We need a four-wheeled unmanned ground vehicle for our site-survey crews. It carries their instruments and the client's screens around building sites and car parks. We build our own field equipment, so crews will mend it in a yard. Plan on 5 a year. It carries 65 kg and runs 4.5 hours at an average of 500 W. Our chargers are 48 V. Crews want at least 0.85 m² of flat deck, our own boxes included. It rides in our vans, so with the screens off keep it inside 1.6 m long, 1.05 m wide and 1.2 m high, and under 190 kg empty for the tail lift.

It should keep up with a person (1.7 m/s), climb 15 degrees all day and 20 degrees for short stretches, fully loaded, and clear 150 mm of debris. Site lanes are tight: with the screens off it must turn right round in a 1.8 m lane. Expect rain, mud and 35 °C. People walk beside it, so it needs a stop on the vehicle and one by radio, to ISO 13849 category 3. If it dies, two people must be able to push it away. It has to take a monitor of up to 5 kg at each corner (VESA 75 or 100), two satellite antennas with the 5/8-11 survey thread, two small laser scanners and our computer, which gives off 45 W through its flat top.

Aim for $45,000 each in parts and shop time, not counting our instruments. Our own workshop does machining and sheet metal. There is one welder, and no budget for dies or moulds, though we make simple jigs ourselves. Tyres and other wear parts should come from ordinary dealers.

**Design reasoning**

**What the brief asks of the machine**

I estimate 155 kg empty, so 220 kg with payload, and I size for 225 kg, or 2,207 N. The cases that matter are:

- 15 degrees, continuous: 2,207 × sin 15° = 571 N of pull.
- 20 degrees, short: 755 N.
- Turning on dry pavement, where tyres scrub sideways.
- 65 kg (640 N) on the deck.

**1. Turning in a 1.8 m lane: skid steering**

A steered axle with 35 degrees of lock and a 590 mm wheelbase turns about a point 590 / tan 35° = 843 mm from its centreline. Its outer deck edge then sweeps more than 2.5 m across. Running the two sides in opposite directions turns the vehicle about its middle. The farthest points, the scanner mounts at the front corners, sweep a circle of about 1.59 m.

The price is scrub. With friction of 0.7, each wheel needs about 0.7 × 2,207 × 295/335 × 0.26 / 4 = 88 N·m. This is a short-time load on the drives, and it wears tyres. They are therefore 21 x 7-10 ATV tyres on steel rims, which any dealer stocks.

**2. Finding 0.85 m² of deck: above the wheels**

Between the tyres there is 498 mm. Even at the full 1.6 m length, a deck there has only 0.80 m². I put it above them, with its surface at 570 mm and 47 mm between tyre and floor sheet. It measures 1,210 × 910 mm with the corners cut by 160 mm, and has 0.95 m² inside its frame. The cut corners give the monitors flat faces.

A high deck on a short wheelbase can tip. Braking downhill on 20 degrees at 1.5 m/s², the centre of mass would have to stay below 560 mm. At 0.7 m/s² the limit rises to 295 / 0.44 = 670 mm. On slopes over 10 degrees the controllers therefore hold 1 m/s and ramp at 0.7 m/s².

**3. Torque at the wheel for a modest price: a dropped gear stage**

Four motors with planetary reducers in line with the wheels would fit the width, at less than 1 m overall. But each reducer would have to give about 100 N·m on a 20 degree slope and carry the wheel, which means a larger and dearer unit. One motor a side with chains needs fewer motors, but it puts chains and tensioners in the mud.

I use a 60 mm frame motor with a 15:1 reducer, then 20 and 80 teeth of module 2 down to the axle, 60:1 in all.

- Rated: 1.32 × 60 × 0.94 = 74 N·m. On 15 degrees the lower pair could do all the pulling: 571 × 0.26 / 2 = 74 N·m. The upper pair's share is left for rolling resistance.
- Short-time: 150 N·m, against 98 N·m on 20 degrees by the same reckoning, and 88 N·m of scrub.
- Reducer: 150 / 4 = 38 N·m of its 44.
- Speed: 4,400 / 60 = 73 rpm, or 2.0 m/s.
- Brake: 2 N·m at the motor is 120 N·m at the wheel.

The drop raises the motors 94 mm above the axle. Meshed at 70 degrees, the two motors of an axle lie side by side, 68 mm apart on centres. All four drives are alike.

**4. Carrying an overhung wheel: bearings 59.5 mm apart**

The wheel's middle lies 60.5 mm outside the 6205 bearing, and a 6005 holds the inner end. Weight loads the 6205 with 552 × 120 / 59.5 = 1,110 N, and scrub adds 0.7 × 552 × 260 / 59.5 = 1,690 N. The 25 mm axle of 42CrMo4 sees 134 N·m of bending there, about 87 MPa in its full section. The hub's keyseat starts farther out, where the hub shares the load.

The gear is shrunk on and the hub sits on a 1:10 taper. Friction carries the torque, and the keys back it up. Both fits are estimated at over 300 N·m, still to be tested.

**5. A straight, dry chassis with one welder: screwed plates**

A welded box would pull the motor windows and dowel seats out of place, so they would need machining after welding. Two 20 mm side plates of 6061 are finished flat instead, then screwed to four bulkheads, two end walls and a 3 mm floor on a bead of sealant. Aluminium follows from the mass limit: about 40 kg of structure would triple in steel of the same sections.

Lids and hatches squeeze 3 mm foam to 2 mm against a solid stop, and a membrane plug evens the air pressure. Each motor loses 48 × 14.5 − 608 = 88 W, which a soft pad and an aluminium block lead into the hatch and floor.

**6. Energy for 4.5 hours: two packs low between the axles**

Two 48 V, 30 Ah packs hold 2,880 Wh. Using 80 per cent gives 2,880 × 0.8 / 500 = 4.6 hours. Each has a 60 A fuse. The motors draw 4 × 14.5 = 58 A rated and 120 A at peak, so the main leads are 16 mm² and the contactor is a 150 A type. Braking energy that the packs refuse goes to a 500 W resistor under the floor.

**7. Stopping beside people**

The button and the radio receiver each open both channels of a safety relay. The drives ramp down first: 2.0 / 1.5 = 1.3 s on the flat, 1.0 / 0.7 = 1.4 s on slopes. After 1.5 s torque and contactor are cut and the brakes close. A reset is needed before anything moves.

The brakes close by spring, so a power failure on the move would stop the vehicle without a ramp; on a steep slope that could tip it. A 10 F capacitor buffer on the stop circuit's board therefore keeps relay, controllers and brakes fed while the motors, which generate downhill, ramp it to a stop. Even at the 5 A of the board's fuse it loses only 5 × 1.5 / 10 = 0.75 V in 1.5 s. It charges in a minute, and the contactor stays open until it is full. Uphill the motors generate nothing, so there the controllers close the brakes as soon as the 48 V collapses, or it would roll back; both to be tested on a tether. A key switch frees all four for pushing, from the 12 V rail or from a small battery on an outside socket.

**8. A deck that comes off**

The deck is welded from 25 × 2 mm square tube of 6061, with a rail at 870 mm. Only the two long joists are deeper, 50 × 25 × 2 mm, because the payload may rest on one alone. Over a 1,043 mm span that gives 167 N·m. A joist 25 mm deep would see 128 MPa, above the roughly 110 MPa at which welded 6061 yields; at 50 mm it sees 167,000 / 3,600 = 46 MPa. A load outside the joists bends the nearer one more still: at the deck's edge (455 + 217.5) / 435 = 1.55 times as much, or 72 MPa.

The deck hangs on the chassis by eight M8 screws. Shims take up weld distortion, and ledges on the floor hold it while it is screwed on. Four plugs, each with its own coding, carry power, data and the two stop circuits. Deck cables are clipped under the joists and pass through grommets.

**How five a year are made**

- Gear cases, covers, chassis sides and walls: milled or routed from 6061. Twenty cases a year do not pay for casting patterns. Bores that must line up are finished in one set-up.
- Axles, hubs and gears: turned; the seats of axles and gears are ground; teeth hobbed and case hardened.
- Panels, hood and plates: laser-cut 5052, with simple bends. Both end lids are one part.
- Deck: sawn tube, drilled in jigs, then welded in a jig with a floor of punched 5052 sheet.
- Radio holder, antenna clamps and feet: printed in PA12, without moulds.
- Bought: wheels, motors, reducers, bearings, packs, controllers, safety relay, connectors.

**Order of assembly and service**

1. Screw and seal the chassis.
2. Set axle and pinion on the open gear cover, slide the case over them, add housing, hub and motor, and bolt on each drive.
3. Fit controllers, wired panels and packs; close lids, hatches and hood.
4. Weld and equip the deck, bolt it on and plug it in.
5. Fit the wheels; test directions, brakes and both stops on stands.

Motor plugs are reached through the floor hatches. Changing a pack or its fuse means lifting off deck and hood.

**Check against the brief**

Two changes needed before release are not yet in the model: the deck's stops for heavy loads and the packs' cut-off.

- Payload 65 kg: to be tested. One long joist carries it alone at 46 MPa, or 72 MPa with the load at the deck's edge; near the sides it also relies on outer joists, frame and rail, yet to be worked out.
- 4.5 h at 500 W: met with new packs, 4.6 h on 80 per cent; worn or cold ones would fall short. The cut-off must therefore be set to allow 90 per cent, which costs pack life but gives 4.5 h down to 2,250 / 2,592 = 87 per cent of new capacity. Below that they still fall short and must be replaced. 48 V charging: the packs charge to 55.2 V through a 30 A fuse; do your chargers keep to both?
- Deck 0.85 m² with our own boxes: met, 0.95 m². The boxes cover about 0.19 m² of it.
- Size: met, 1,388 × 911 × 1,058 mm.
- Mass under 190 kg: met on the 155 kg estimate; to be weighed. The modelled pieces add up to about 165 kg by rough densities, which meets it too, but 165 + 65 = 230 kg would be 2 per cent over the 225 kg I size for. The lower pair would then need 100 N·m of its 150 on 20 degrees, and 76 N·m on 15, where the upper pair must help.
- 1.7 m/s: met on slopes up to 10 degrees, 2.0 m/s; missed on steeper ones, which are held to 1 m/s. Is that enough? 1.7 m/s on the same ramp would take 1.7² / 1.4 = 2.1 m and 1.7 / 0.7 = 2.4 s to stop, and so need a longer delay than 1.5 s and a larger brake resistor.
- 15 and 20 degrees: torque met. The motors' temperature on 15 degrees all day at 35 °C has yet to be worked out, then tested. Stability missed with heavy loads off the middle: each 100 mm of payload offset along the vehicle lowers the 670 mm limit by about 66 mm, and nothing keeps a load near the middle. The height of the loaded centre of mass has to be worked out first, then the offset it allows, and from that where stops fit between our boxes. After that it is to be tested.
- 150 mm of debris: met on unloaded tyres, 168 mm under the gear cases. Loaded, they may sink 18 mm at most, which is to be measured.
- 1.8 m lane: met, 1.59 m.
- Rain, mud and 35 °C: to be tested. Only about 11 mm separates gear case and tyre wall, so packed mud must be washed out.
- Stops to category 3: designed for it; to be validated.
- Pushing: to be tested. The brakes can be freed, with flat packs from a 12 V battery, but the force to turn the gears backward is not yet known.
- Monitors, antennas and scanners: hole patterns and threads met. The corner mounts' strength with 5 kg on rough ground isn't shown; their screws and rivet nuts must be calculated. Computer: its place is met; its temperature at 35 °C is to be tested.
- Ordinary spares: met for tyres, rims, bearings and seals; gears and axles are ours.
- Mending in a yard: not shown. A whole drive unbolts by four M8 screws, but how a crew lifts the equipped deck has to be settled.
- $45,000: not costed; parts and shop hours must be added up before release. Four equal drives, small catalogue reducers, dealer wheels and no dedicated moulds serve it.

There is no suspension. Soft tyres do that work, and a wheel can lift on rough ground. Two wheels may then carry everything, which doubles the axle's 87 MPa to 175 MPa; its fatigue life at shoulder and hub needs a calculation before release.

design.py (build123d, millimetres) builds the pieces and their assembly, and ends with product, the parts list, where each made piece names the folder of its shop programs. Its other words: bodies: what moves as one, the first standing still; joins: how the copies of a body hold; joints: a tree, each at 0 in the pose drawn; couples: gears, screws, belts and cables; rolls: how it runs on the floor; cables: drawn only; order: each copy with the way it comes from, and how far; show: about six seconds of the product at work; along: threaded on before the wire is fixed; carries: the load of its use; yearly: how many are made in a year; spec: the ratings, loads, sizes and flows of such a product; drives: what moves each axis; tools: tool points with their payload. Part 1 of 4:

FILE: design.py
"""Four-wheeled skid-steer research carrier. x across, y along (radio end at -y), z up."""
import math

from build123d import *


# ---------------------------------------------------------------- running gear
tyre_r, wheelbase, track = 260, 590, 670
tyre_pitches = 32  # plain knobs without sipes
bead_r, rim_r, rim_half = 127, 142, 73  # 10 inch ATV bead seat
stud_circle, rim_disc = 110, 4  # ATV wheel face 4 x 110, M10 x 1.25

# ---------------------------------------------------------------- wheel drive
# Its frame: origin on the axle at the chassis side's outer face, Y up, Z outward.
module, pinion_teeth, gear_teeth, backlash = 2, 20, 80, 0.08
reducer_ratio = 15  # 15 x 80 / 20 = 60 to 1
mesh_angle = 70  # the motors of one axle lie side by side
centres = module * (pinion_teeth + gear_teeth) / 2
pinion_at = (centres * math.cos(math.radians(mesh_angle)), centres * math.sin(math.radians(mesh_angle)))
case_r, case_top, case_corner = 92, 136, 20
gear_room_d, pinion_room_d = 167, 66
cover_t, cover_boss_d, cover_boss_z, cover_seat_z = 8, 60, 16, 4
case_z, room_z, case_face = cover_t, 30, 41  # case and cover meet metal to metal, on anaerobic flange sealant
relief = 1  # behind each blind bearing seat, clear of the inner ring
lead_in, end_float = 0.5, 0.3  # the float takes up the tolerances between opposed bearings
mount_holes = [(x, y) for x in (-76, 76) for y in (66, 122)]  # M8
mount_sink_d, mount_sink = 14.5, 8
dowel_holes = [(-80, 94), (80, 94)]  # the first dowel enters a hole, the second a slot
dowel_depth, dowel_press, dowel_slip, dowel_slot = 12, 5.98, 6.03, 8
jack_holes = [(-80, 42), (80, 42)]  # two M5 screws push the case off its cover
cover_screw_r, cover_screw_angles = 88, (0, -45, -90, -135, -180)
reducer_pilot, reducer_circle, motor_circle = 40, 52, 70  # 60 frame planetary reducer and motor
reducer_l, motor_l, brake_l, encoder_l, tail_socket = 85, 112.5, 33, 22, 14
inner_bearing, outer_bearing, pinion_bearing = (25, 47, 12), (25, 52, 15), (25, 37, 7)  # 6005, 6205, 6805
outer_seat = outer_bearing[1] - 0.02  # N7
inner_seat, pinion_seat = inner_bearing[1] + 0.02, pinion_bearing[1] + 0.02  # H7: these outer rings stand still, and slide in by hand
inner_relief_d, pinion_relief_d = 38, 33
spigot_d, spigot_z, housing_flange_d, housing_flange_z = 63, 33, 100, 47
housing_d, housing_end, housing_circle = 66, 88, 84
housing_mouth_d, housing_lip_d, seat_start = 53, 44, 60
ring_groove_d, ring_groove_z, ring_groove_w = 60, 35.5, 2.8  # O-ring 60 x 2
outer_bearing_z, seal_z, seal_w = 62, 81, 7
axle_d, axle_start, axle_end, collar_d, collar_z = 25, 4.5, 109, 31, 50
journal_d, groove_w = axle_d + 0.01, 2  # k5 under the bearings
gear_bore, gear_grip, gear_seat_z = 26, 0.04, 20.5  # a shrink fit
hub_taper, hub_grip = 0.1, 0.03  # 1:10 as in DIN 1448; the end bolt draws the hub 0.3 up it
spacer_t, spacer_bore = 2, axle_d + 0.2
gear_key, gear_key_at, gear_keyway_to = (8, 7, 25), (9, 0, 34), 16.3  # DIN 6885 A, and the middle of its seat's floor
hub_key, hub_key_at, hub_keyway_to = (6, 6, 22), (8.2, 0, 94), 14.5
gear_z, gear_w, gear_web_z, gear_recess_d, gear_hub_d = 12, 16, 18, 136, 46
gear_hole_d, gear_hole_circle = 25, 92
pinion_start, pinion_z, pinion_w, pinion_shoulder_d = 5, 11.5, 17, 28
pinion_bore, pinion_key, pinion_keyway_to = 14, 5, 9.3
hub_z, hub_flange_z, hub_face, hub_end = 77.5, 91, 100, 110
hub_sleeve_d, hub_flange_d, hub_pilot_d, stud_seat_d = 40, 134, 60, 11
washer_d, washer_t, washer_bore = 40, 6, 10.5
cap_ring_d, cap_ring_depth = 44, 1.15  # O-ring 40 x 1.5 shuts the keyway's way past the lip seal
stud_l = 28
cap_d, cap_t, cap_face, cap_pocket_z, cap_screw_r = 120, 4, 125, 123, 25.5

# ---------------------------------------------------------------- chassis
chassis_half, side_t, side_half = 205, 20, 498
chassis_z, chassis_top, plate_t = 312, 396, 3
inside_half = chassis_half - side_t
wall_t, wall_h = 10, chassis_top - plate_t - chassis_z
bulkhead_ys, bulkhead_screw_zs = (-390, -190, 190, 390), (332, 372)
arch_xs, arch_h = (25, 150), 60  # cable ways
wall_top_x, lid_wall_x, wall_foot_xs = 92.5, 40, (-165, 0, 165)  # the lids' screws stand between the plugs and switches above them
window, window_r = 64, 8  # the motor passes through the chassis side
rebate, rebate_r, rebate_depth, window_gasket_t = 73, 12.5, 1.6, 2  # seals the drive to the chassis
side_pockets, side_pocket_h, side_pocket_depth, side_pocket_r = ((0, 350), (-436, 68), (436, 68)), 50, 12, 9
edge_screw_x = chassis_half - side_t / 2
hood_screw_ys = (-340, -150, 0, 150, 255)  # on the right; the left side is the same piece turned round
floor_screw_ys = (-440, *hood_screw_ys, 440)
end_y = side_half + wall_t
shim = (24, 70, 1)  # chosen in thickness to suit the welded deck
hanger_y = end_y + shim[2]
foam_t, foam_room, groove_band = 3, 2, 6  # closed-cell foam, squeezed by a third against a solid stop
hatch, hatch_window, hatch_y = (262, 172), (220, 130), 295  # to the motors' plugs
hatch_screws = [(sx * x, sy * y) for x, y in ((122, 40), (45, 77)) for sx in (-1, 1) for sy in (-1, 1)]
heat_block, heat_block_x, heat_screw_x, motor_pad_t = (72, 38, 12.5), 48, 25, 3  # lead each motor's heat into hatch and floor
hanger_screws = [(x, z) for x in (-193, 193) for z in (326, 374)]
channel_h, channel_leg, channel_t = 76, 25, 4
panel_start, lap_start, panel_end_screw_x = 183, 370, 176
panel_window, panel_slot, brake_hole = (0, 437, 280, 74), (130, 322, 60, 46), (-25, 213, 20)
strip_t, strip_lip = 1, 2.5  # a grommet strip lines each panel's cable slot
lid_half, lid_start, lid_end, lid_t, opening_r = 168, 384, 496, 6, 10
lid_screws, charge_plug_at, charge_screw_x = ((-55, 487), (55, 487)), (-10, 455), 9.5
sheet_t = 2  # all bent sheet, inner radius one thickness
hood_half, hood_l, hood_top, hood_flange = 175, 766, 490, 203
rebate_cutter = 12
hood_rebate, end_seal_w, end_seal_grip = 5, 8, 1  # the hood squeezes the foam that stands above the end plates by a third
hood_grip, grip_at, grip_lean, grip_screw_x = (48, 7, 12), (-351, 455), 39, 18
bulk_plate_y, bulk_plate_half, bulk_plate_h, bulk_foot, bulk_screw_x = 380, 172.5, 90, 24, 40
isolator_at, isolator_hole, isolator_screw_x = (-105, 455), 45, 30
isolator_stud_x, isolator_depth = 11, 36
trunk_xs, trunk_z, reset_x = (15, 65, 115), 465, 150  # power, data, stop
receiver_socket_x, push_switch_x, auxiliary_x = -150, 80, 115  # on the front plate, as seen from ahead
charge_gland_places, panel_fuse_places = [(-154, 466), (-154, 438)], [(-16, 466), (-16, 434)]
socket_thread, gland_thread, fuse_thread, thread_play = 16, 12, 22, 0.3
breather_at, breather_shank = (-90, trunk_z), 10  # on the front plate: evens the air pressure in the sealed chassis
pack, pack_x, pad_w, pad_y = (155, 350, 168), wall_top_x, 25, 150
pack_z = chassis_z + foam_room
pack_lead_x, pack_lead_zs, pack_gland = 50, {"plus": 440, "minus": 470}, 14
tray_t, strap_w, strap_end = 20, 40, 203
controller, controller_y, controller_screws = (240, 80, 32), 452, [(x, y) for x in (-110, 110) for y in (-30, 30)]
thermal_pad_t, thermal_pad_room = 1, 0.8
controller_stud_xs, controller_seat, chopper_at = {"minus": 75, "plus": 95}, 36, (-113, 0, 20)
stud_d, stud_h, stud_seat, foot_plate = 6, 14, 18, 4  # M6 terminal studs
lug_l, lug_w, lug_t, lug_barrel, lug_axis = 36, 13, 2.5, 8.5, 4.5  # tube lug for 16 mm2
link_w = 16  # copper links, 32 mm2
fuse_places, fuse_screw, fuse_stud = [Pos(x, -296) * Rot(0, 0, 90) for x in (-152, -124)], 32, 16
return_bar_place, bar_screw, bar_stud_xs = Pos(105, -272), 52, (-36, -12, 12, 36)
contactor_place, contactor_screw, contactor_stud, contactor_seat = Pos(-81, -300) * Rot(0, 0, 90), 35, 13, 43
blocker_place, blocker, blocker_screw = Pos(20, -332), (48, 36, 20), 30
converter_place, converter, converter_screw = Pos(-90, 249), (124, 74, 26), 68
relay_place, relay, relay_screw = Pos(-40, 322), (90, 45, 50), 51
resistor_place, resistor, resistor_screw = Pos(110, 226), (50, 16, 17), 31
dump, dump_lift, dump_screw, dump_gland_at = (300, 60, 24), 6, 158, (145, 408)  # the brake resistor, in the open air under the floor
board_place, board_size, board_t, board_lift = Pos(92, 296), (130, 80), 1.6, 7
stop_buffer = (92, 42, 20)  # five capacitors side by side, between the board's plugs
board_holes = [(x, y) for x in (-60, 0, 60) for y in (-35, 35)]
board_plugs = {"supply": (-47, -30), "contactor": (-32, -30), "charger": (-17, -30), "push switch": (18, -30), "precharge": (44, -30),
               "safety relay": (-57, 4), "rear controller": (58, -13), "front controller": (58, 13),
               "rear left brake": (-42, 30), "rear right brake": (-16, 30), "front left brake": (16, 30), "front right brake": (42, 30)}

# ---------------------------------------------------------------- deck
tube, tube_wall, tube_r = 25, 2, 1
deck_w, deck_l, deck_cut = 910, 1210, 160
deck_top, rail_top = 570, 870
deck_z, post_l = deck_top - tube, rail_top - tube - deck_top
corner_l, mitre = deck_cut * math.sqrt(2), 22.5
corner_post_x, side_post_ys = 94, (-150, 215)
joist_x, joist_z = chassis_half + tube / 2, deck_top - plate_t - tube / 2
long_joist_h = 50  # the payload may rest on one alone
long_joist_foot = deck_top - plate_t - long_joist_h
cross_joist_ys = (-440, *side_post_ys, 430)
perforation_d, perforation_pitch = 10, 20
grommet_places, grommet_hole = [(-40, -560), (-120, 320), (160, -520)], 30
rivet_d, rivet_head, vent_d, key_hole_d = 7, 1, 3, 10  # M5 rivet nuts
clip_x, front_clip_y, clip_z = -120, 555, joist_z - tube / 2 - 12
front_clip_z = long_joist_foot - 12
front_tube_holes, front_tube_hole_d = [(4, 6.5), (-18, 6.5), (-59, 0)], 5  # along and up its inner face; they also vent it
stop_plate_w, stop_plate_top = 200, 868
stop_rail_xs = (-87.5, -12.5, 12.5, 87.5)
stop_slot_xs, stop_slot_zs, stop_slot_w = (-45, -5), (575, 745), 3
stop_box, stop_box_z, stop_lid_t, stop_lid_screw = (90, 88, 82), 795, 10, 35
stop_box_screws = [(x, y) for x in (-30, 30) for y in (6, 32)]
junction_box, junction_z, junction_gland, junction_pitch = (136, 114, 64), 732, 42, 24
junction_screws = [(s * x, y) for s in (-1, 1) for x, y in ((stop_rail_xs[-1], -47), (stop_rail_xs[-1], 32), (55, -6))]
corner_plate, corner_plate_z, corner_screw_zs = (212, 102), 790, (765, 815)
vesa, star_tip, star_waist, star_t = (100, 75), 7, 41, 4  # VESA MIS-D
driver_hole, seam = 10, 0.3  # in the corner plate: behind the VESA 75 holes, and its scribed centre line
shoe, mount_screws, sink_d = (40, 92, 16), [(x, y) for x in (-9, 9) for y in (-16, 16)], 9
rail_l, rail_r, rail_screw_y = 76, 9, 13  # the quick-release slide
rail_neck, rail_head, slide_play, shoe_gap = (20, 5), (30, 5), 0.2, 0.5  # width and thickness
radio_x, radio, radio_wall, radio_lip, radio_screw_x = -232, (72, 44, 100), 5, 6, 25
whip_x, whip_lean, whip_l, radio_plug_at = 24, 11, 172, (66, -13)
antenna_places = [Pos(228, -(deck_l - tube) / 2, rail_top), Pos(-192, (deck_l - tube) / 2, rail_top) * Rot(0, 0, 110)]
clamp, foot_d, foot_t, foot_h = (48, 60, 34), 90, 6, 17
foot_screws = [(x, y) for x in (-17, 17) for y in (-21.5, 21.5)]
antenna_thread = 15.875  # 5/8-11 UNC survey thread
receiver, receiver_x, receiver_screw_x, receiver_plug_x = (140, 32, 85), 22, 40, 10
arm_x, arm_start, arm_end, arm_screw_ys = 427.5, 405, 650, (595, 635)
block, block_y, scanner_y, scanner_screw_x = (56, 70, 23), 615, 606, 20
base, base_corner, base_y, base_top = (332, 376, 26), 28, 416, 602
cover, cover_corner, case_seal_w = (292, 348, 58), 20, 8
case_posts = [(x, y) for x in (-105, 105) for y in (-156, 156)]  # the lid's solid stop
damper_places = [(x, y - base_y) for x in (-120, 120) for y in (280, 540)]
case_grommet_at, lid_grommet_at = (grommet_places[1][0], grommet_places[1][1] - base_y), (-112, 20)
case_breather_at = (40, -125)  # under the base, out of the rain
computer, computer_at = (200, 180, 52.5), (25, 20)
computer_pad, computer_pad_at = (110, 160, 3), (65, 20)
computer_ports = {"supply": -50, "switch": -30, "interface": -10, "inertial": 10, "left scanner": 30, "right scanner": 50, "positioner": 70}
computer_screws = [(x, y) for x in (-80, 80) for y in (-70, 70)]
interface, interface_at = (105, 165, 32), (-8, -62)
positioner, positioner_at = (125, 125, 40), (-8, 102)
unit_screws = [(0, -45), (0, 45)]
switch, switch_at, switch_screws = (310, 150, 26), (20, -300), [(-100, 0), (100, 0)]
inertial, inertial_at, inertial_screws = (135, 76, 38), (120, -160), [(-40, -20), (40, -20)]
injector, injector_at = (115, 56, 30), (-60, -180)
switch_ports = {"supply": -50, "spare": -30, "service": -10, "computer": 10, "radio": 30}
injector_ports, inertial_ports = {"supply": -15, "radio": 0, "data": 15}, {"data": 20}
interface_ports, positioner_ports = {"CAN": 20, "data": 45}, {"data": -30, "rear": 0, "front": 30}
payload_plate, payload_at, payload_pitch = (220, 130, 12), (80, 80), 50
payload_screws = [(x, y) for x in (-100, 100) for y in (-40, 40)]
tie_xs, tie_reach = (-170, 270), 31.5
spare_plug_l, spare_plug_place = 45, Plane((-177, -580, 641), z_dir=(0.6, 0, -0.8)).location

pitch = {3: 0.5, 4: 0.7, 5: 0.8, 6: 1, 8: 1.25, 10: 1.5}
core = {3: 2.5, 4: 3.3, 5: 4.2, 6: 5, 8: 6.8, 10: 8.5}
clear = {3: 3.4, 4: 4.5, 5: 5.5, 6: 6.6, 8: 9, 10: 11}
clinch = {4: (5.4, 7.9), 5: (6.4, 8.7)}  # hole, body
ON = (Align.CENTER, Align.CENTER, Align.MIN)
UP, DOWN = (0, 0, 1), (0, 0, -1)


# ================================================================ modelling helpers
def circle_of(d, count, start=0, about=(0, 0)):
    turns = [math.radians(start + 360 * k / count) for k in range(count)]
    return [(about[0] + d / 2 * math.cos(t), about[1] + d / 2 * math.sin(t)) for t in turns]


def moved(points, by):
    return [(x + by[0], y + by[1]) for x, y in points]


def spot(place, x=0, y=0):
    p = (place * Pos(x, y)).position
    return p.X, p.Y


def pair(place, x=0, y=0):
    return [spot(place, -x, -y), spot(place, x, y)]


def facing(point, way):
    return Plane(origin=point, z_dir=way).location


def turned(*profile):
    """A solid of revolution about Z from (radius, z) points."""
    with BuildPart() as part:
        with BuildSketch(Plane.XZ):
            Polygon(*profile, align=None)
        revolve(axis=Axis.Z)
    return part.part


def rod(d, z0, z1, points=((0, 0),), mode=Mode.ADD):
    with Locations(*[(x, y, z0) for x, y in points]):
        Cylinder(d / 2, z1 - z0, align=ON, mode=mode)


def bore(d, z0, z1, points=((0, 0),)):
    rod(d, z0, z1, points, Mode.SUBTRACT)


def slab(w, l, z0, z1, r=0, at=(0, 0), mode=Mode.ADD):
    with BuildSketch(Plane.XY.offset(z0)) as outline:
        with Locations(at):
            RectangleRounded(w, l, r) if r else Rectangle(w, l)
    extrude(outline.sketch, z1 - z0, mode=mode)


def plain(at, along, d, depth):
    return {"at": list(at), "along": list(along), "d": d, "depth": depth}


def tapped(at, along, size, depth):
    return {**plain(at, along, core[size], depth + 4 * pitch[size]), "tap": size, "tap_depth": depth}


def drill(holes):
    """Cuts drilled and tapped holes, each with its drill point."""
    for hole in holes:
        r, depth = hole["d"] / 2, hole["depth"]
        mouth = [(hole["tap"] / 2, 0), (hole["tap"] / 2, hole["tap_depth"]), (r, hole["tap_depth"])] if "tap" in hole else [(r, 0)]
        add(facing(hole["at"], hole["along"]) * turned((0, 0), *mouth, (r, depth), (0, depth + 0.6 * r)), mode=Mode.SUBTRACT)


def mouth(d, z, way, at=(0, 0)):
    """The lead-in chamfer of a bore that runs the given way from z."""
    with Locations(facing((*at, z), way)):
        Cone(d / 2 + lead_in, d / 2 - lead_in, 2 * lead_in, align=ON, mode=Mode.SUBTRACT)


def dowel_seats(points, z, way, depth):
    """A hole for the first dowel and a slot for the second, so that their pitch has play; both with a lead-in."""
    hole, slot = points
    for grow, amount, taper in ((0, depth, 0), (2 * lead_in, lead_in, 45)):
        with BuildSketch(Plane.XY.offset(z)) as seats:
            with Locations(hole):
                Circle((dowel_slip + grow) / 2)
            with Locations(slot):
                SlotOverall(dowel_slot + grow, dowel_slip + grow)
        extrude(seats.sketch, way[2] * amount, taper=taper, mode=Mode.SUBTRACT)


def folded(line):
    """The section of a bent sheet about its middle line."""
    with BuildSketch() as section:
        with BuildLine():
            FilletPolyline(*line, radius=1.5 * sheet_t)
        trace(line_width=sheet_t)
    return section.sketch.clean()


def bent(line, plane, width):
    with BuildSketch(plane) as section:
        add(folded(line))
    extrude(section.sketch, width / 2, both=True)


def hat(half, height, flange=None):
    """Middle line of an inverted U on z = 0, with outward feet if flange is given."""
    x, top, foot = half - sheet_t / 2, height - sheet_t / 2, sheet_t / 2
    if flange:
        return [(-flange, foot), (-x, foot), (-x, top), (x, top), (x, foot), (flange, foot)]
    return [(-x, 0), (-x, top), (x, top), (x, 0)]


def tooth_gaps(teeth):
    """Involute gaps of a spur gear, 20 degrees, with a tooth on +X."""
    r = module * teeth / 2
    base_r, root, tip = r * math.cos(math.radians(20)), r - 1.25 * module, r + 1.1 * module
    involute = lambda radius: math.tan(a := math.acos(base_r / radius)) - a
    low = max(base_r, root + 0.45 * module)
    flank = []
    for k in range(6):
        radius = low + (tip - low) * k / 5
        half = math.pi / (2 * teeth) + backlash / (2 * r) - involute(r) + involute(radius)
        flank.append((radius * math.cos(half), radius * math.sin(half)))
    other = [(x, -y) for x, y in flank]
    with BuildSketch() as gap:
        with BuildLine():
            Spline(*flank)
            Polyline(flank[-1], (tip + 1, 0), other[-1])
            Spline(*other)
            ThreePointArc(other[0], (root, 0), flank[0])
        make_face()
    with BuildSketch() as gaps:
        with PolarLocations(0, teeth, start_angle=180 / teeth):
            add(gap.sketch)
    return gaps.sketch


def keyway(width, to, z0, z1):
    slab(to, width, z0, z1, at=(to / 2, 0), mode=Mode.SUBTRACT)


# ================================================================ wheel drive, made pieces
cover_holes = [circle_of(2 * cover_screw_r, 1, a)[0] for a in cover_screw_angles]
reducer_holes, motor_holes = circle_of(reducer_circle, 4, 45), circle_of(motor_circle, 4, 45)
housing_holes, stud_holes = circle_of(housing_circle, 6), circle_of(stud_circle, 4, 45)
cap_holes = circle_of(2 * cap_screw_r, 2, 90)
gear_holes = circle_of(gear_hole_circle, 6, 30)
pinion_end = room_z + pinion_bearing[2]
outer_bearing_end = outer_bearing_z + outer_bearing[2]


def case_outline():
    with BuildSketch() as outline:
        with BuildLine():
            ThreePointArc((-case_r, 0), (0, -case_r), (case_r, 0))
            FilletPolyline((case_r, 0), (case_r, case_top), (-case_r, case_top), (-case_r, 0), radius=case_corner)
        make_face()
    return outline.sketch


def gear_rooms(z0, z1):
    bore(gear_room_d, z0, z1)
    bore(pinion_room_d, z0, z1, [pinion_at])


case_taps = [tapped((x, y, case_z), UP, 4, 14) for x, y in cover_holes]
case_dowels = [plain((x, y, case_z), UP, 5.8, dowel_depth + 2) for x, y in dowel_holes]


def make_gear_case():
    with BuildPart() as part:
        with BuildSketch(Plane.XY.offset(case_z)):
            add(case_outline())
        extrude(amount=case_face - case_z)
        gear_rooms(case_z, room_z)
        bore(spigot_d, room_z, case_face)
        bore(6, room_z, case_face, housing_holes)
        bore(pinion_seat, room_z, pinion_end + end_float, [pinion_at])
        bore(pinion_relief_d, pinion_end, pinion_end + relief, [pinion_at])
        mouth(spigot_d, case_face, DOWN)
        mouth(pinion_seat, room_z, UP, pinion_at)
        bore(clear[8], case_z, case_face, mount_holes)
        bore(mount_sink_d, case_face - mount_sink, case_face, mount_holes)
        drill(case_taps + case_dowels)
        bore(dowel_press, case_z, case_z + dowel_depth, dowel_holes)
    return part.part


def make_gear_cover():
    with BuildPart() as part:
        extrude(case_outline(), cover_t, dir=UP)
        rod(cover_boss_d, cover_t, cover_boss_z)
        bore(inner_seat, cover_seat_z - end_float, cover_boss_z)
        bore(inner_relief_d, cover_seat_z - relief, cover_seat_z)
        bore(reducer_pilot, 0, cover_t, [pinion_at])
        mouth(inner_seat, cover_boss_z, DOWN)
        mouth(reducer_pilot, 0, UP, pinion_at)
        bore(clear[5], 0, cover_t, moved(reducer_holes, pinion_at))
        bore(clear[8], 0, cover_t, mount_holes)
        bore(clear[4], 0, cover_t, cover_holes)
        bore(5, 0, cover_t, jack_holes)
        dowel_seats(dowel_holes, cover_t, DOWN, cover_t)
    return part.part


def make_bearing_housing():
    spigot, seat = spigot_d / 2 - 0.01, outer_seat / 2
    with BuildPart() as part:
        add(turned((housing_mouth_d / 2 + 0.5, spigot_z), (spigot - 0.8, spigot_z), (spigot, spigot_z + 1.4), (spigot, case_face),
                   (housing_flange_d / 2, case_face), (housing_flange_d / 2, housing_flange_z), (housing_d / 2, housing_flange_z),
                   (housing_d / 2, housing_end - 1), (housing_d / 2 - 1, housing_end), (seat + 0.5, housing_end), (seat, housing_end - 0.9),
                   (seat, seal_z), (housing_lip_d / 2, seal_z), (housing_lip_d / 2, outer_bearing_end), (seat, outer_bearing_end),
                   (seat, seat_start + 1), (housing_mouth_d / 2, seat_start), (housing_mouth_d / 2, spigot_z + 0.5)))
        add(make_ring(ring_groove_d, spigot_d + 1, ring_groove_w, ring_groove_z), mode=Mode.SUBTRACT)
        bore(clear[6], case_face, housing_flange_z, housing_holes)
    return part.part


axle_tap = [tapped((0, 0, axle_end), DOWN, 10, 23)]
gear_seat_d = gear_bore + gear_grip
axle_keys = [(gear_key, gear_key_at), (hub_key, hub_key_at)]


def cone_r(z):
    """The radius of the axle's taper, which begins beyond the wheel bearing."""
    return (journal_d - hub_taper * (z - outer_bearing_end)) / 2


def hub_bore_r(z):
    return cone_r(z) - hub_grip / 2


def make_axle():
    journal, seat, tip = journal_d / 2, gear_seat_d / 2, cone_r(axle_end - 1)
    with BuildPart() as part:
        add(turned((0, axle_start), (journal - 1, axle_start), (journal, axle_start + 1), (journal, gear_seat_z - 2), (seat, gear_seat_z),
                   (seat, collar_z), (collar_d / 2, collar_z), (collar_d / 2, outer_bearing_z), (journal, outer_bearing_z),
                   (journal, outer_bearing_end), (tip, axle_end - 1), (tip - 1, axle_end), (0, axle_end)))
        for d, z in ((gear_bore, collar_z - groove_w), (axle_d, outer_bearing_z)):  # grinding reliefs
            add(make_ring(d - 0.6, d + 1, groove_w, z), mode=Mode.SUBTRACT)
        for size, place in axle_keys:
            add(Pos(place) * make_key(size), mode=Mode.SUBTRACT)
        drill(axle_tap)
    return part.part


def make_wheel_gear():
    tip, hole = module * (gear_teeth + 2) / 2, gear_bore / 2
    with BuildPart() as part:
        add(turned((hole + 0.5, gear_web_z), (gear_recess_d / 2, gear_web_z), (gear_recess_d / 2, gear_z), (tip, gear_z),
                   (tip, gear_z + gear_w), (gear_hub_d / 2, gear_z + gear_w), (gear_hub_d / 2, collar_z - 1), (gear_hub_d / 2 - 1, collar_z),
                   (hole + 0.5, collar_z), (hole, collar_z - 0.5), (hole, gear_web_z + 0.5)))
        extrude(tooth_gaps(gear_teeth), collar_z, dir=UP, mode=Mode.SUBTRACT)
        bore(gear_hole_d, gear_z, gear_z + gear_w, gear_holes)
        keyway(gear_key[0], gear_keyway_to, gear_z, collar_z)
    return part.part


def make_pinion():
    tip, hole, journal = module * (pinion_teeth + 2) / 2, pinion_bore / 2, journal_d / 2
    with BuildPart() as part:
        add(turned((hole + 0.5, pinion_start), (axle_d / 2 - 0.5, pinion_start), (axle_d / 2, pinion_start + 0.5), (axle_d / 2, pinion_z),
                   (tip, pinion_z), (tip, pinion_z + pinion_w), (pinion_shoulder_d / 2, pinion_z + pinion_w), (pinion_shoulder_d / 2, room_z),
                   (journal, room_z), (journal, pinion_end - 0.5), (journal - 0.5, pinion_end), (hole, pinion_end), (hole, pinion_start + 0.5)))
        extrude(tooth_gaps(pinion_teeth), pinion_end, dir=UP, mode=Mode.SUBTRACT)
        keyway(pinion_key, pinion_keyway_to, pinion_start, pinion_end)
    return part.part


hub_taps = [tapped((x, y, hub_end), DOWN, 4, 12) for x, y in cap_holes]


def make_hub():
    sleeve, pilot, flange, hole = hub_sleeve_d / 2, hub_pilot_d / 2 - 0.05, hub_flange_d / 2, hub_bore_r(hub_z + lead_in)
    with BuildPart() as part:
        add(turned((hole + lead_in, hub_z), (sleeve - 0.8, hub_z), (sleeve, hub_z + 1.5), (sleeve, hub_flange_z), (flange, hub_flange_z),
                   (flange, hub_face), (pilot, hub_face), (pilot, hub_end - 1), (pilot - 1, hub_end), (hub_bore_r(hub_end), hub_end), (hole, hub_z + lead_in)))
        keyway(hub_key[0], hub_keyway_to, hub_z, hub_end)
        bore(stud_seat_d, hub_flange_z, hub_face, stud_holes)
        drill(hub_taps)
    return part.part


def make_ring(inner, outer, height, z=0):
    return turned((inner / 2, z), (outer / 2, z), (outer / 2, z + height), (inner / 2, z + height))


def make_spacer_ring():
    return make_ring(spacer_bore, collar_d, spacer_t)


def make_hub_washer():
    return make_ring(washer_bore, washer_d, washer_t)


def make_hub_cap():
    pocket, boss, rim = washer_d / 2 + 0.15, hub_pilot_d / 2 - 0.5, cap_d / 2
    with BuildPart() as part:
        add(turned((cap_ring_d / 2, hub_end), (boss, hub_end), (boss, cap_face - cap_t), (rim, cap_face - cap_t), (rim, cap_face - 1.5),
                   (rim - 1.5, cap_face), (0, cap_face), (0, cap_pocket_z), (pocket, cap_pocket_z), (pocket, hub_end + cap_ring_depth),
                   (cap_ring_d / 2, hub_end + cap_ring_depth)))
        bore(clear[4], hub_end, cap_face, cap_holes)
    return part.part


# ================================================================ wheel and drive, bought units
def make_tyre():
    """21 x 7-10 ATV tyre about its own middle: hollow casing, centre rib, three rows of knobs a side."""
    wall = [((rim_r, 69), (168, 82.5), (198, 84)), ((bead_r, 58), (168, 76), (204, 74))]  # outside, inside
    crown = [(198, 84), (215, 77), (229, 65), (241, 45), (248, 22), (tyre_r - 9, 0)]
    rows = [([(243, 12), (tyre_r - 1, 13), (tyre_r - 4, 31), (238, 33)], 0, 0.7),
            ([(238, 35), (tyre_r - 6, 37), (245, 57), (230, 56)], 0.5, 0.62),
            ([(229, 59), (242, 62), (231, 75), (214, 86), (202, 86), (202, 80), (214, 74)], 0.1, 0.55)]  # section, phase, share of a pitch
    with BuildPart() as part:
        with BuildSketch(Plane.XZ):
            with BuildLine():
                for side in (-1, 1):
                    for arc in wall:
                        ThreePointArc(*[(r, z * side) for r, z in arc])
                    Polyline(*[(r, z * side) for r, z in crown])
                    Polyline((rim_r, 69 * side), (bead_r, 69 * side), (bead_r, 58 * side))
                ThreePointArc((204, -74), (tyre_r - 17, 0), (204, 74))
            make_face()
            Polygon((246, -8), (tyre_r, -6), (tyre_r, 6), (246, 8), align=None)
        revolve(axis=Axis.Z)
        knobs, step = [], 360 / tyre_pitches
        for section, phase, share in rows:
            for side in (-1, 1):
                face = Plane.XZ * Face(Wire.make_polygon([(r, z * side) for r, z in section]))
                knob = Solid.revolve(face, step * share, Axis.Z)
                knobs += [Rot(0, 0, step * (k + phase + side / 4)) * knob for k in range(tyre_pitches)]
        add(knobs)
    return part.part


def make_rim():
    """Steel rim about the tyre's middle: flanges, bead seats, drop well and the disc, set deep inside."""
    disc = chassis_half + hub_face - track / 2
    with BuildPart() as part:
        add(turned((rim_r, rim_half), (rim_r - 3, rim_half + 1), (bead_r + 1, rim_half - 1.5), (bead_r - 2.5, 67), (bead_r - 2.5, 47), (117.5, 42),
                   (117.5, 20), (109.5, 12), (109.5, disc + rim_disc), (hub_pilot_d / 2, disc + rim_disc), (hub_pilot_d / 2, disc), (109.5, disc),
                   (109.5, -36), (bead_r - 2.5, -48), (bead_r - 2.5, -67), (bead_r + 1, 1.5 - rim_half), (rim_r - 3, -rim_half - 1), (rim_r, -rim_half),
                   (rim_r, -69), (bead_r, -69), (bead_r, -47), (112, -35), (112, 11), (120, 19), (120, 41), (bead_r, 46), (bead_r, 69), (rim_r, 69)))
        bore(10.5, disc, disc + rim_disc, stud_holes)
        with Locations(Pos(0, -116, 15) * Rot(-45, 0, 0)):  # valve
            Cylinder(4, 30, align=ON)
    return part.part


def make_wheel_stud():
    return turned((0, -3), (8.5, -3), (8.5, 0), (stud_seat_d / 2 + 0.02, 0), (stud_seat_d / 2 + 0.02, 8.5), (5, 8.5), (5, stud_l - 0.6), (4.4, stud_l), (0, stud_l))


def make_key(size):
    width, height, length = size
    with BuildPart() as part:
        with BuildSketch(Plane.YZ):
            SlotOverall(length, width, rotation=90)
        extrude(amount=height)
    return part.part


def make_lip_seal():
    lip, rim = hub_sleeve_d / 2, outer_bearing[1] / 2
    return turned((rim, 0), (rim, seal_w), (lip + 0.5, seal_w), (lip + 1, 3.5), (lip - 0.3, 2), (lip + 1.2, 0.5), (lip + 2.5, 2), (lip + 2.2, 5), (rim - 1.5, 5), (rim - 1.5, 0))


def make_o_ring(inside, cord):
    with BuildPart() as part:
        Torus((inside + cord) / 2, cord / 2)
    return part.part


def make_reducer_case():
    with BuildPart() as part:
        rod(reducer_pilot - 0.02, 0, 3)
        rod(60, -60, 0)
        slab(60, 60, -reducer_l, -60, 4)
        bore(17.06, -22, 3)
        bore(50, -58, -22)
        bore(30.06, -reducer_l, -58)
        bore(50, -reducer_l, 4 - reducer_l)
        bore(5, -11, 0, reducer_holes)
        bore(5, -reducer_l, 12 - reducer_l, motor_holes)
    return part.part


def make_reducer_output():
    with BuildPart() as part:
        rod(48, -40, -22.05)  # planet carrier
        rod(17, -23, pinion_start)
        rod(pinion_bore - 0.01, pinion_start, 35)
        slab(5, pinion_key, 8, 33, at=(6.5, 0))
    return part.part


def make_reducer_input():
    with BuildPart() as part:
        rod(30, -80, -57.95)  # keyed input hub
        rod(44, -57.95, -46)  # first stage
        rod(12, -46, -40.05)
        bore(14, -80, -59)
        keyway(5, 9.3, -80, -59)
    return part.part


def make_motor_stator():
    """Motor frame with its winding; z = 0 is the flange."""
    with BuildPart() as part:
        slab(60, 60, -motor_l, 0, 4)
        rod(49.98, 0, 3)
        with BuildSketch(Plane.XY.offset(-motor_l)):
            with PolarLocations(motor_circle / 2 + 4, 4, start_angle=45):
                SlotOverall(19, 11)  # ways for the flange screws
            with PolarLocations(30, 2):
                with GridLocations(1, 7, 1, 4):
                    Rectangle(4, 3.5)  # cooling grooves; the flat underside lies on the motor pad
        extrude(amount=motor_l - 8, mode=Mode.SUBTRACT)
        bore(clear[5], -8, 0, motor_holes)
        bore(15.06, -14, 3)
        bore(31, 14 - motor_l, -14)
        bore(10.06, -motor_l, 14 - motor_l)
    return part.part


def make_motor_rotor():
    with BuildPart() as part:
        rod(13.99, 4, 25)
        slab(5, 5, 7, 23, at=(6.5, 0))
        rod(15, -15, 4)
        rod(20, 14.05 - motor_l, -14.05)
        rod(30, 26 - motor_l, -26)  # magnets
        rod(10, 4 - motor_l - brake_l - encoder_l, 15 - motor_l)
    return part.part


def make_brake():
    with BuildPart() as part:
        rod(56, -brake_l, 0)
        bore(46, -9, -3)
        bore(12, -brake_l, 0)
    return part.part


tail_sockets = {"power": (0, 14, 15), "signal": (-13, -9, 12), "brake": (13, -9, 10)}  # x, y, diameter


def make_encoder():
    with BuildPart() as part:
        rod(54, -encoder_l, 0)
        bore(38, 3 - encoder_l, -3)
        bore(12, -3, 0)
        for x, y, d in tail_sockets.values():
            rod(d, -encoder_l - tail_socket, -encoder_l, [(x, y)])
    return part.part


# ================================================================ chassis
hood_z = chassis_top + foam_room  # the sides stand above the panels, and are the stop of the hood's gasket
side_low, side_high, lap_level = chassis_z - tyre_r, hood_z - tyre_r, chassis_top - plate_t - tyre_r
side_middle = (side_low + side_high) / 2
axle_ys = (-wheelbase / 2, wheelbase / 2)
side_windows = [(y + pinion_at[0], pinion_at[1]) for y in axle_ys]
side_mounts = [p for y in axle_ys for p in moved(mount_holes, (y, 0))]
side_dowels, side_dowel_depth = [moved(dowel_holes, (y, 0)) for y in axle_ys], dowel_depth + 1
side_screws, side_sink_d, side_sink = [(y, z - tyre_r) for y in bulkhead_ys for z in bulkhead_screw_zs], 10, 6
side_mount_taps = [{**tapped((x, y, 0), DOWN, 8, 14), "depth": 16} for x, y in side_mounts]  # blind, as they lie outside the gasket
side_dowel_holes = [plain((*hole, 0), DOWN, 5.8, side_dowel_depth + 2) for hole, _ in side_dowels]
side_edge_taps = ([tapped((y, side_high, -side_t / 2), (0, -1, 0), 5, 10) for y in hood_screw_ys]
                  + [tapped((y, side_low, -side_t / 2), (0, 1, 0), 5, 11) for y in floor_screw_ys]
                  + [tapped((end * side_half, z - tyre_r, x - chassis_half), (-end, 0, 0), 8, 19) for end in (-1, 1) for x, z in hanger_screws if x > 0])


def make_chassis_side():
    """X along the vehicle, Y up from the axles, outer face on z = 0."""
    with BuildPart() as part:
        slab(2 * side_half, side_high - side_low, -side_t, 0, at=(0, side_middle))
        for at in side_windows:
            slab(window, window, -side_t, 0, window_r, at, Mode.SUBTRACT)
            slab(rebate, rebate, -rebate_depth, 0, rebate_r, at, Mode.SUBTRACT)
        for x, length in side_pockets:
            slab(length, side_pocket_h, -side_t, side_pocket_depth - side_t, side_pocket_r, (x, side_middle), Mode.SUBTRACT)
        slab(2 * side_half, foam_room, -side_t, hood_rebate - side_t, at=(0, side_high - foam_room / 2), mode=Mode.SUBTRACT)
        for end in (-1, 1):  # toward its ends the rebate is deeper, and the panel laps into it
            with BuildSketch(Plane.XY.offset(-side_t)):
                with Locations((end * (lap_start + side_half) / 2, lap_level + rebate_cutter / 2)):
                    SlotCenterToCenter(side_half - lap_start, rebate_cutter)
            extrude(amount=hood_rebate, mode=Mode.SUBTRACT)
        bore(clear[5], -side_t, 0, side_screws)
        bore(side_sink_d, -side_sink, 0, side_screws)
        drill(side_mount_taps + side_dowel_holes + side_edge_taps)
        for points in side_dowels:
            dowel_seats(points, 0, DOWN, side_dowel_depth)
    return part.part


def make_window_gasket():
    with BuildPart() as part:
        slab(rebate - 0.6, rebate - 0.6, 0, window_gasket_t, rebate_r)
        slab(window, window, 0, window_gasket_t, window_r, mode=Mode.SUBTRACT)
    return part.part


def wall_taps(top_xs):
    return ([tapped((x, wall_h, wall_t / 2), (0, -1, 0), 5, 13) for x in top_xs]
            + [tapped((x, 0, wall_t / 2), (0, 1, 0), 5, 11) for x in wall_foot_xs])


bulkhead_taps = wall_taps((-wall_top_x, -lid_wall_x, lid_wall_x, wall_top_x)) + [
    tapped((side * inside_half, z - chassis_z, wall_t / 2), (-side, 0, 0), 5, 13) for side in (-1, 1) for z in bulkhead_screw_zs]
end_wall_taps = wall_taps((-panel_end_screw_x, panel_end_screw_x))
end_wall_holes = [(x, z - chassis_z) for x, z in hanger_screws]


def make_bulkhead():
    with BuildPart() as part:
        slab(2 * inside_half, wall_h, 0, wall_t, at=(0, wall_h / 2))
        for side in (-1, 1):
            slab(arch_xs[1] - arch_xs[0], 2 * arch_h, 0, wall_t, 15, (side * sum(arch_xs) / 2, 0), Mode.SUBTRACT)
        drill(bulkhead_taps)
    return part.part


def make_end_wall():
    with BuildPart() as part:
        slab(2 * chassis_half, wall_h, 0, wall_t, at=(0, wall_h / 2))
        bore(clear[8], 0, wall_t, end_wall_holes)
        drill(end_wall_taps)
    return part.part


wall_ys = (-side_half - wall_t / 2, *bulkhead_ys, side_half + wall_t / 2)
floor_holes = [(s * edge_screw_x, s * y) for s in (-1, 1) for y in floor_screw_ys] + [(x, y) for y in wall_ys for x in wall_foot_xs]
controller_holes = [p for end in (-1, 1) for p in moved(controller_screws, (0, end * controller_y))]
dump_holes = pair(Pos(0, controller_y), dump_screw)
hatch_holes = [p for end in (-1, 1) for p in moved(hatch_screws, (0, end * hatch_y))]


def make_chassis_floor():
    """Its ends are ledges, on which the deck's channels rest while they are screwed on."""
    with BuildPart() as part:
        slab(2 * chassis_half, 2 * (hanger_y + channel_t), 0, plate_t, 2)
        for end in (-1, 1):
            slab(*hatch_window, 0, plate_t, opening_r, (0, end * hatch_y), Mode.SUBTRACT)
        bore(clinch[4][0], 0, plate_t, hatch_holes + dump_holes)
        bore(gland_thread + thread_play, 0, plate_t, [dump_gland_at])
        bore(clear[5], 0, plate_t, floor_holes)
        bore(clear[4], 0, plate_t, controller_holes)
    return part.part


def band(opening, z0, z1, play=0, at=(0, 0), mode=Mode.ADD):
    """A gasket, or its groove, round an opening."""
    with BuildSketch(Plane.XY.offset(z0)) as outline:
        with Locations(at):
            for margin, how in ((groove_band - play, Mode.ADD), (play, Mode.SUBTRACT)):
                RectangleRounded(opening[0] + 2 * margin, opening[1] + 2 * margin, opening_r + margin, mode=how)
    extrude(outline.sketch, z1 - z0, mode=mode)


heat_block_places = [(s * heat_block_x, s * pinion_at[0]) for s in (-1, 1)]
heat_block_taps = pair(Pos(), heat_screw_x)
heat_block_holes = [p for place in heat_block_places for p in moved(heat_block_taps, place)]


def make_heat_block():
    with BuildPart() as part:
        boxed(heat_block, 0)
        bore(4, 0, heat_block[2], heat_block_taps)
    return part.part


def make_motor_pad():  # soft gap filler, 3 W/mK, which the hatch presses against the motor
    with BuildPart() as part:
        slab(heat_block[0] - 1, heat_block[1] - 1, 0, motor_pad_t, 2)
    return part.part


def make_floor_hatch():
    with BuildPart() as part:
        slab(*hatch, 0, lid_t, opening_r)
        band(hatch_window, lid_t - foam_room, lid_t, mode=Mode.SUBTRACT)
        bore(clear[4], 0, lid_t, hatch_screws + heat_block_holes)
    return part.part


def foam_gasket(opening):
    with BuildPart() as part:
        band(opening, 0, foam_t, 0.3)
    return part.part


def make_hatch_gasket():
    return foam_gasket(hatch_window)


def make_lid_gasket():
    return foam_gasket(panel_window[2:])


hanger_x, hanger_z = hanger_screws[-1][0], (hanger_screws[0][1] + hanger_screws[1][1]) / 2


def make_hanger_shim():
    with BuildPart() as part:
        boxed(shim, 2)
        bore(clear[8], 0, shim[2], [(0, z - hanger_z) for x, z in hanger_screws if x > 0])
    return part.part


bulk_foot_y = bulk_plate_y - 15
panel_units = {-1: [*[(place, fuse_screw) for place in fuse_places], (return_bar_place, bar_screw), (contactor_place, contactor_screw), (blocker_place, blocker_screw)],
               1: [(converter_place, converter_screw), (relay_place, relay_screw), (resistor_place, resistor_screw)]}
unit_holes = {end: [p for place, half in units for p in pair(place, half)] for end, units in panel_units.items()}
foot_holes = {end: pair(Pos(0, end * bulk_foot_y), bulk_screw_x) for end in (-1, 1)}
lid_holes = {end: [(x, end * y) for x, y in lid_screws] for end in (-1, 1)}
board_posts = [spot(board_place, *p) for p in board_holes]


def panel(end):
    """The plate over one axle's motors; end is -1 at the rear and 1 at the front."""
    with BuildPart() as part:
        slab(2 * inside_half - 1, end_y - panel_start, 0, plate_t, 2, (0, end * (end_y + panel_start) / 2))
        slab(2 * (inside_half + hood_rebate) - 1, end_y - lap_start, 0, plate_t, 2, (0, end * (end_y + lap_start) / 2))
        for x, y, w, l in (panel_window, panel_slot):
            slab(w, l, 0, plate_t, opening_r, (-end * x, end * y), Mode.SUBTRACT)
        bore(brake_hole[2], 0, plate_t, [(-end * brake_hole[0], end * brake_hole[1])])
        for x, y in ((wall_top_x, bulkhead_ys[2]), (lid_wall_x, bulkhead_ys[3]), (panel_end_screw_x, wall_ys[-1])):
            bore(clear[5], 0, plate_t, pair(Pos(0, end * y), x))
        bore(clinch[4][0], 0, plate_t, unit_holes[end] + foot_holes[end])
        bore(clinch[5][0], 0, plate_t, lid_holes[end])
        if end > 0:
            bore(4.2, 0, plate_t, board_posts)
    return part.part


def make_rear_panel():
    return panel(-1)


def make_front_panel():
    return panel(1)


charge_holes = pair(Pos(charge_plug_at[0], -charge_plug_at[1]), charge_screw_x)
lid_wall_holes = pair(Pos(0, bulkhead_ys[0]), lid_wall_x)


def make_end_lid():
    with BuildPart() as part:
        slab(2 * lid_half, lid_end - lid_start, 0, lid_t, 4, (0, -(lid_start + lid_end) / 2))
        band(panel_window[2:], 0, foam_room, at=(0, -panel_window[1]), mode=Mode.SUBTRACT)
        bore(clear[5], 0, lid_t, lid_holes[-1] + lid_wall_holes)
        bore(3, 0, lid_t, charge_holes)
    return part.part


hood_h = hood_top - hood_z
seal_half, seal_foot = hood_half - sheet_t + end_seal_grip, 3
hood_line = hat(hood_half, hood_h, hood_flange)
hood_holes = [(s * edge_screw_x, s * y) for s in (-1, 1) for y in hood_screw_ys]
grip_frames = [Plane((s * hood_half, s * grip_at[0], grip_at[1] - hood_z), Vector(0, s, 0).rotate(Axis.X, s * grip_lean), (s, 0, 0)).location for s in (1, -1)]
grip_taps = pair(Pos(), grip_screw_x)
grip_holes = [plain((frame * Pos(p)).position, (-s, 0, 0), clear[4], sheet_t) for s, frame in zip((1, -1), grip_frames) for p in grip_taps]


def make_hood():
    with BuildPart() as part:
        bent(hood_line, Plane.XZ, hood_l)
        bore(clear[5], 0, sheet_t, hood_holes)
        drill(grip_holes)
    return part.part


def make_hood_grip():
    with BuildPart() as part:
        boxed(hood_grip, 3, grip_taps)
        fillet(part.edges().group_by(Axis.Z)[-1], 1.5)
    return part.part


def make_hood_gasket():  # wider over the panels, where it meets the end seals
    with BuildPart() as part:
        inner, outer = seal_half + seal_foot - end_seal_grip, inside_half + hood_rebate - 0.2
        slab(outer - inner, hood_l, 0, foam_t, 1, ((outer + inner) / 2, 0))
        slab(2 * inside_half, 2 * bulkhead_ys[2], 0, foam_t, 2, mode=Mode.SUBTRACT)
    return part.part


def make_hood_end_seal():
    """A foam frame on the end plate's face, a little larger than the hood's inside; Y is up from the panel."""
    half, foot, high = seal_half, seal_half + seal_foot, hood_top - chassis_top - sheet_t + end_seal_grip
    flare = [(half, foam_room + seal_foot), (foot, foam_room - end_seal_grip), (foot, -end_seal_grip)]
    with BuildPart() as part:
        with BuildSketch():
            with BuildLine():
                FilletPolyline(flare[0], (half, high), (-half, high), (-half, flare[0][1]), radius=sheet_t + end_seal_grip)
                Polyline(*[(-x, y) for x, y in flare], *flare[::-1])
            make_face()
            with Locations((0, (high - end_seal_grip) / 2)):
                RectangleRounded(2 * (half - end_seal_w), high + end_seal_grip - 2 * end_seal_w, 2, mode=Mode.SUBTRACT)
        extrude(amount=foam_t)
    return part.part


bulk_line = [(sheet_t / 2, bulk_plate_h), (sheet_t / 2, sheet_t / 2), (bulk_foot, sheet_t / 2)]
bulk_foot_holes = pair(Pos(0, bulk_plate_y - bulk_foot_y), bulk_screw_x)
isolator_holes = pair(Pos(isolator_at), isolator_screw_x)
rear_sockets = [(x, trunk_z) for x in (*trunk_xs, reset_x)]
front_sockets = [(x, trunk_z) for x in (receiver_socket_x, push_switch_x, auxiliary_x)]
connector_holes = [([isolator_at], isolator_hole), (isolator_holes, clinch[4][0]), (rear_sockets, socket_thread + thread_play),
                   (charge_gland_places, gland_thread + thread_play), (panel_fuse_places, fuse_thread + thread_play)]  # x and height above the ground; diameter
front_plate_holes = [(front_sockets, socket_thread + thread_play), ([breather_at], gland_thread + thread_play)]


def end_plate(holes):
    """Closes one end of the hood; outer face on y = 0, foot on z = 0."""
    with BuildPart() as part:
        bent(bulk_line, Plane.YZ, 2 * bulk_plate_half)
        bore(clear[4], 0, sheet_t, bulk_foot_holes)
        drill([plain((x, 0, z - chassis_top), (0, 1, 0), d, sheet_t) for points, d in holes for x, z in points])
    return part.part


def make_connector_plate():
    return end_plate(connector_holes)


def make_front_plate():
    return end_plate(front_plate_holes)


strap_half, strap_h = pack[1] / 2 + 2 + sheet_t, pack_z + pack[2] + sheet_t - chassis_top
strap_line = hat(strap_half, strap_h, strap_end)
strap_holes = [(0, y) for y in bulkhead_ys[1:3]]


def make_battery_strap():
    with BuildPart() as part:
        bent(strap_line, Plane.YZ, strap_w)
        bore(clear[5], 0, sheet_t, strap_holes)
    return part.part


def make_battery_tray():
    with BuildPart() as part:
        slab(2 * inside_half, 2 * bulkhead_ys[2] - wall_t, 0, tray_t, 3)
        for side in (-1, 1):
            slab(pack[0], pack[1], 0, tray_t, 5, (side * pack_x, 0), Mode.SUBTRACT)
    return part.part


def make_battery_pad():  # presses the pack up against its strap
    with BuildPart() as part:
        slab(pack[0] - 4, pad_w, 0, foam_t, 3)
    return part.part


def make_thermal_pad():  # soft gap filler: leads a controller's heat into the floor and shuts its screw holes
    with BuildPart() as part:
        slab(*controller[:2], 0, thermal_pad_t, 3)
        bore(clear[4], 0, thermal_pad_t, controller_screws)
    return part.part


isolator_studs, isolator_seat_y = pair(Pos(isolator_at), isolator_stud_x), isolator_depth - bulk_plate_y
fuse_outs, fuse_ins = zip(*[pair(place, fuse_stud) for place in fuse_places])
contactor_out, contactor_in = pair(contactor_place, y=contactor_stud)
link_frames = [Pos(x, isolator_seat_y, chassis_top + seat) for (x, _), seat in zip(isolator_studs, (stud_seat, contactor_seat))]
fuse_link, contactor_link = [(isolator_at[1] - frame.position.Z, [spot(frame.inverse(), *p) for p in studs])  # rise, holes of the foot
                             for frame, studs in zip(link_frames, (fuse_outs, [contactor_in]))]


def copper_link(rise, holes):
    """Hangs on a stud of the isolator at y = 0, and lies with its foot on the studs below."""
    left, reach = min(holes)
    with BuildPart() as part:
        bent([(sheet_t / 2, rise + link_w / 2), (sheet_t / 2, sheet_t / 2), (reach + link_w / 2, sheet_t / 2)], Plane.YZ, link_w)
        slab(link_w - left, link_w, 0, sheet_t, at=(left / 2, reach))
        bore(clear[stud_d], 0, sheet_t, holes)
        drill([plain((0, 0, rise), (0, 1, 0), clear[stud_d], sheet_t)])
    return part.part


def make_fuse_link():
    return copper_link(*fuse_link)


def make_contactor_link():
    return copper_link(*contactor_link)


def make_stop_board():
    with BuildPart() as part:
        slab(*board_size, 0, board_t)
        bore(3.2, 0, board_t, board_holes)
    return part.part


# ================================================================ electrics in the chassis, bought
def boxed(size, r, taps=(), thread=4):
    """The body of a unit that stands on z = 0, with tapped holes in its underside."""
    slab(size[0], size[1], 0, size[2], r)
    if taps:
        bore(thread, 0, 8, taps)


def pegs(points, way, d, length):
    with Locations(*[facing(p, way) for p in points]):
        Cylinder(d / 2, length, align=ON)


def feet(screw, width):
    """A mounting plate along X, with a screw hole at each end."""
    slab(2 * screw + 12, width, 0, foot_plate, 3)
    bore(clear[4], 0, foot_plate, pair(Pos(), screw))


def studs(points, seat):
    rod(2 * stud_d, seat - 4, seat, points)
    rod(stud_d, seat, seat + stud_h, points)


def make_battery_pack():
    with BuildPart() as part:
        boxed(pack, 5)
        pegs([(pack_lead_x, -pack[1] / 2, z - pack_z) for z in pack_lead_zs.values()], (0, -1, 0), 16, pack_gland)
        for end in (-1, 1):  # finger grips
            slab(44, 32, pack[2] - 28, pack[2] - 10, 3, (-48, end * pack[1] / 2), Mode.SUBTRACT)
    return part.part

controller_studs = [(x, 0) for x in controller_stud_xs.values()]
motor_socket_xs, motor_socket_y, signal_socket_x = (-95, -60, 60, 95), controller[1] / 2 + 8, 40


def make_motor_controller():
    with BuildPart() as part:
        slab(*controller[:2], 0, 10, 3)
        slab(controller[0] - 30, controller[1], 10, controller[2], 3)
        bore(4, 0, 8, controller_screws)
        for x in motor_socket_xs:  # keyed motor and encoder sockets
            slab(24, 8, 2, 24, at=(x, motor_socket_y - 4))
        studs(controller_studs, controller_seat)
        slab(30, 12, controller[2], controller[2] + 10, at=(signal_socket_x, 0))  # CAN, logic supply and stop signals
        pegs([chopper_at], (1, 0, 0), 14, 10)
    return part.part


def make_fuse_holder():
    with BuildPart() as part:
        feet(fuse_screw, 22)
        slab(2 * fuse_screw - 14, 22, foot_plate, stud_seat - 3, 2)
        studs(pair(Pos(), fuse_stud), stud_seat)
        slab(14, 16, stud_seat - 3, stud_seat + 7, 1)
    return part.part


bar_studs = [(x, 0) for x in bar_stud_xs]


def make_return_bar():
    with BuildPart() as part:
        feet(bar_screw, 22)
        slab(2 * bar_screw - 12, 22, foot_plate, stud_seat - 3, 2)
        slab(2 * bar_screw - 16, 16, stud_seat - 3, stud_seat)
        studs(bar_studs, stud_seat)
    return part.part


def make_contactor():
    with BuildPart() as part:
        feet(contactor_screw, 24)
        rod(50, 0, contactor_seat - 3)
        studs(pair(Pos(), y=contactor_stud), contactor_seat)
        slab(18, 10, 14, 26, 1, (0, -25))  # socket of coil and mirror contact
    return part.part


def make_stop_buffer():
    with BuildPart() as part:
        boxed(stop_buffer, 2)
    return part.part


def footed(size, screw):
    with BuildPart() as part:
        feet(screw, size[1])
        slab(*size[:2], foot_plate, size[2], 2)
    return part.part


def make_converter():
    with BuildPart() as part:
        add(footed(converter, converter_screw))
        for k in range(-4, 5):
            slab(converter[0], 3, converter[2], converter[2] + 10, at=(0, 8 * k))
    return part.part


def make_brake_resistor():
    """Hangs on two feet, with air between it and the floor."""
    with BuildPart() as part:
        feet(dump_screw, dump[1])
        slab(*dump[:2], 0, dump_lift + dump[2])
        slab(dump[0] - 2 * foot_plate, dump[1], 0, dump_lift, mode=Mode.SUBTRACT)
    return part.part


def make_cable_lug():
    """Its eye on the origin, its barrel toward +X."""
    end, palm = lug_l - lug_w / 2, 12
    with BuildPart() as part:
        rod(lug_w, 0, lug_t)
        slab(palm + 1, lug_w, 0, lug_t, at=((palm + 1) / 2, 0))
        pegs([(palm, 0, lug_axis)], (1, 0, 0), lug_barrel, end - palm)
        bore(6.4, 0, lug_t)
    return part.part


def make_isolator():
    """Panel face on z = 0, key toward +z."""
    with BuildPart() as part:
        slab(2 * isolator_screw_x + 12, 48, 0, foot_plate, 12)
        bore(clear[4], 0, foot_plate, pair(Pos(), isolator_screw_x))
        rod(42, foot_plate, 18)
        slab(12, 40, 18, 32, 4)
        rod(isolator_hole - 1, 3 - isolator_depth, 0)
        rod(2 * stud_d, -isolator_depth, 3 - isolator_depth, pair(Pos(), isolator_stud_x))
        rod(stud_d, -isolator_depth - stud_h, -isolator_depth, pair(Pos(), isolator_stud_x))
    return part.part


def make_trunk_socket():
    return turned((0, -16), (8, -16), (8, 0), (12, 0), (12, 3), (9, 3), (9, 10), (0, 10))


def make_trunk_plug():
    return turned((0, 10), (9, 10), (9, 4), (11.5, 4), (11.5, 18), (9, 20), (9, 30), (6, 38), (0, 38))


def panel_unit(thread, depth, *head):
    """A round unit for a hole in a plate whose face is z = 0; head: its outline outside."""
    r = thread / 2
    return turned((0, -depth), (r - 1.5, -depth), (r - 1.5, -14), (r, -14), (r, 0), *head)


def make_reset_button():
    return panel_unit(socket_thread, 30, (10, 0), (10, 3), (6.5, 3), (6.5, 5), (0, 5))


def make_push_switch():
    with BuildPart() as part:
        add(panel_unit(socket_thread, 30, (10, 0), (10, 4), (8, 8), (0, 8)))
        slab(2, 8, 2, 8, mode=Mode.SUBTRACT)  # the key is out
    return part.part


def make_auxiliary_socket():  # with its cap screwed on
    return panel_unit(socket_thread, 16, (12, 0), (12, 3), (10.5, 3), (10.5, 14), (9, 15), (0, 15))


def make_panel_fuse():
    return panel_unit(fuse_thread, 38, (13, 0), (13, 3), (10.5, 3), (10.5, 18), (9, 20), (0, 20))


def make_gland():
    with BuildPart() as part:
        add(turned((3.25, -8), (6, -8), (6, 5.5), (8.35, 5.5), (8.35, 16), (6, 22), (3.25, 22)))
        with BuildSketch():
            RegularPolygon(7.5, 6, major_radius=False)
            Circle(3.25, mode=Mode.SUBTRACT)
        extrude(amount=3.5)
    return part.part


def make_breather():  # its membrane lies under the cap
    with BuildPart() as part:
        rod(gland_thread, -breather_shank, 0)
        with BuildSketch():
            RegularPolygon(8, 6, major_radius=False)
        extrude(amount=3)
        rod(15, 3, 7)
        bore(6, -breather_shank, 3)
    return part.part


def make_charge_plug():
    with BuildPart() as part:
        slab(37, 48, 0, 15, 2)
        for side in (-1, 1):
            slab(14, 10, 3, 12, at=(side * 8.5, -19), mode=Mode.SUBTRACT)
        bore(clear[3], 0, 15, pair(Pos(), charge_screw_x))
    return part.part


# ================================================================ deck: welded square tube
# A tube lies along X about its middle; -Y is its outer face. Each closed tube has a weld vent
def face_hole(x, way, d=rivet_d, depth=tube_wall + 1):
    return plain((x, -way[1] * tube / 2, -way[2] * tube / 2), way, d, depth)


INWARD, OUTWARD = (0, 1, 0), (0, -1, 0)
vent = [face_hole(30, UP, vent_d)]
post_z = deck_top + post_l / 2
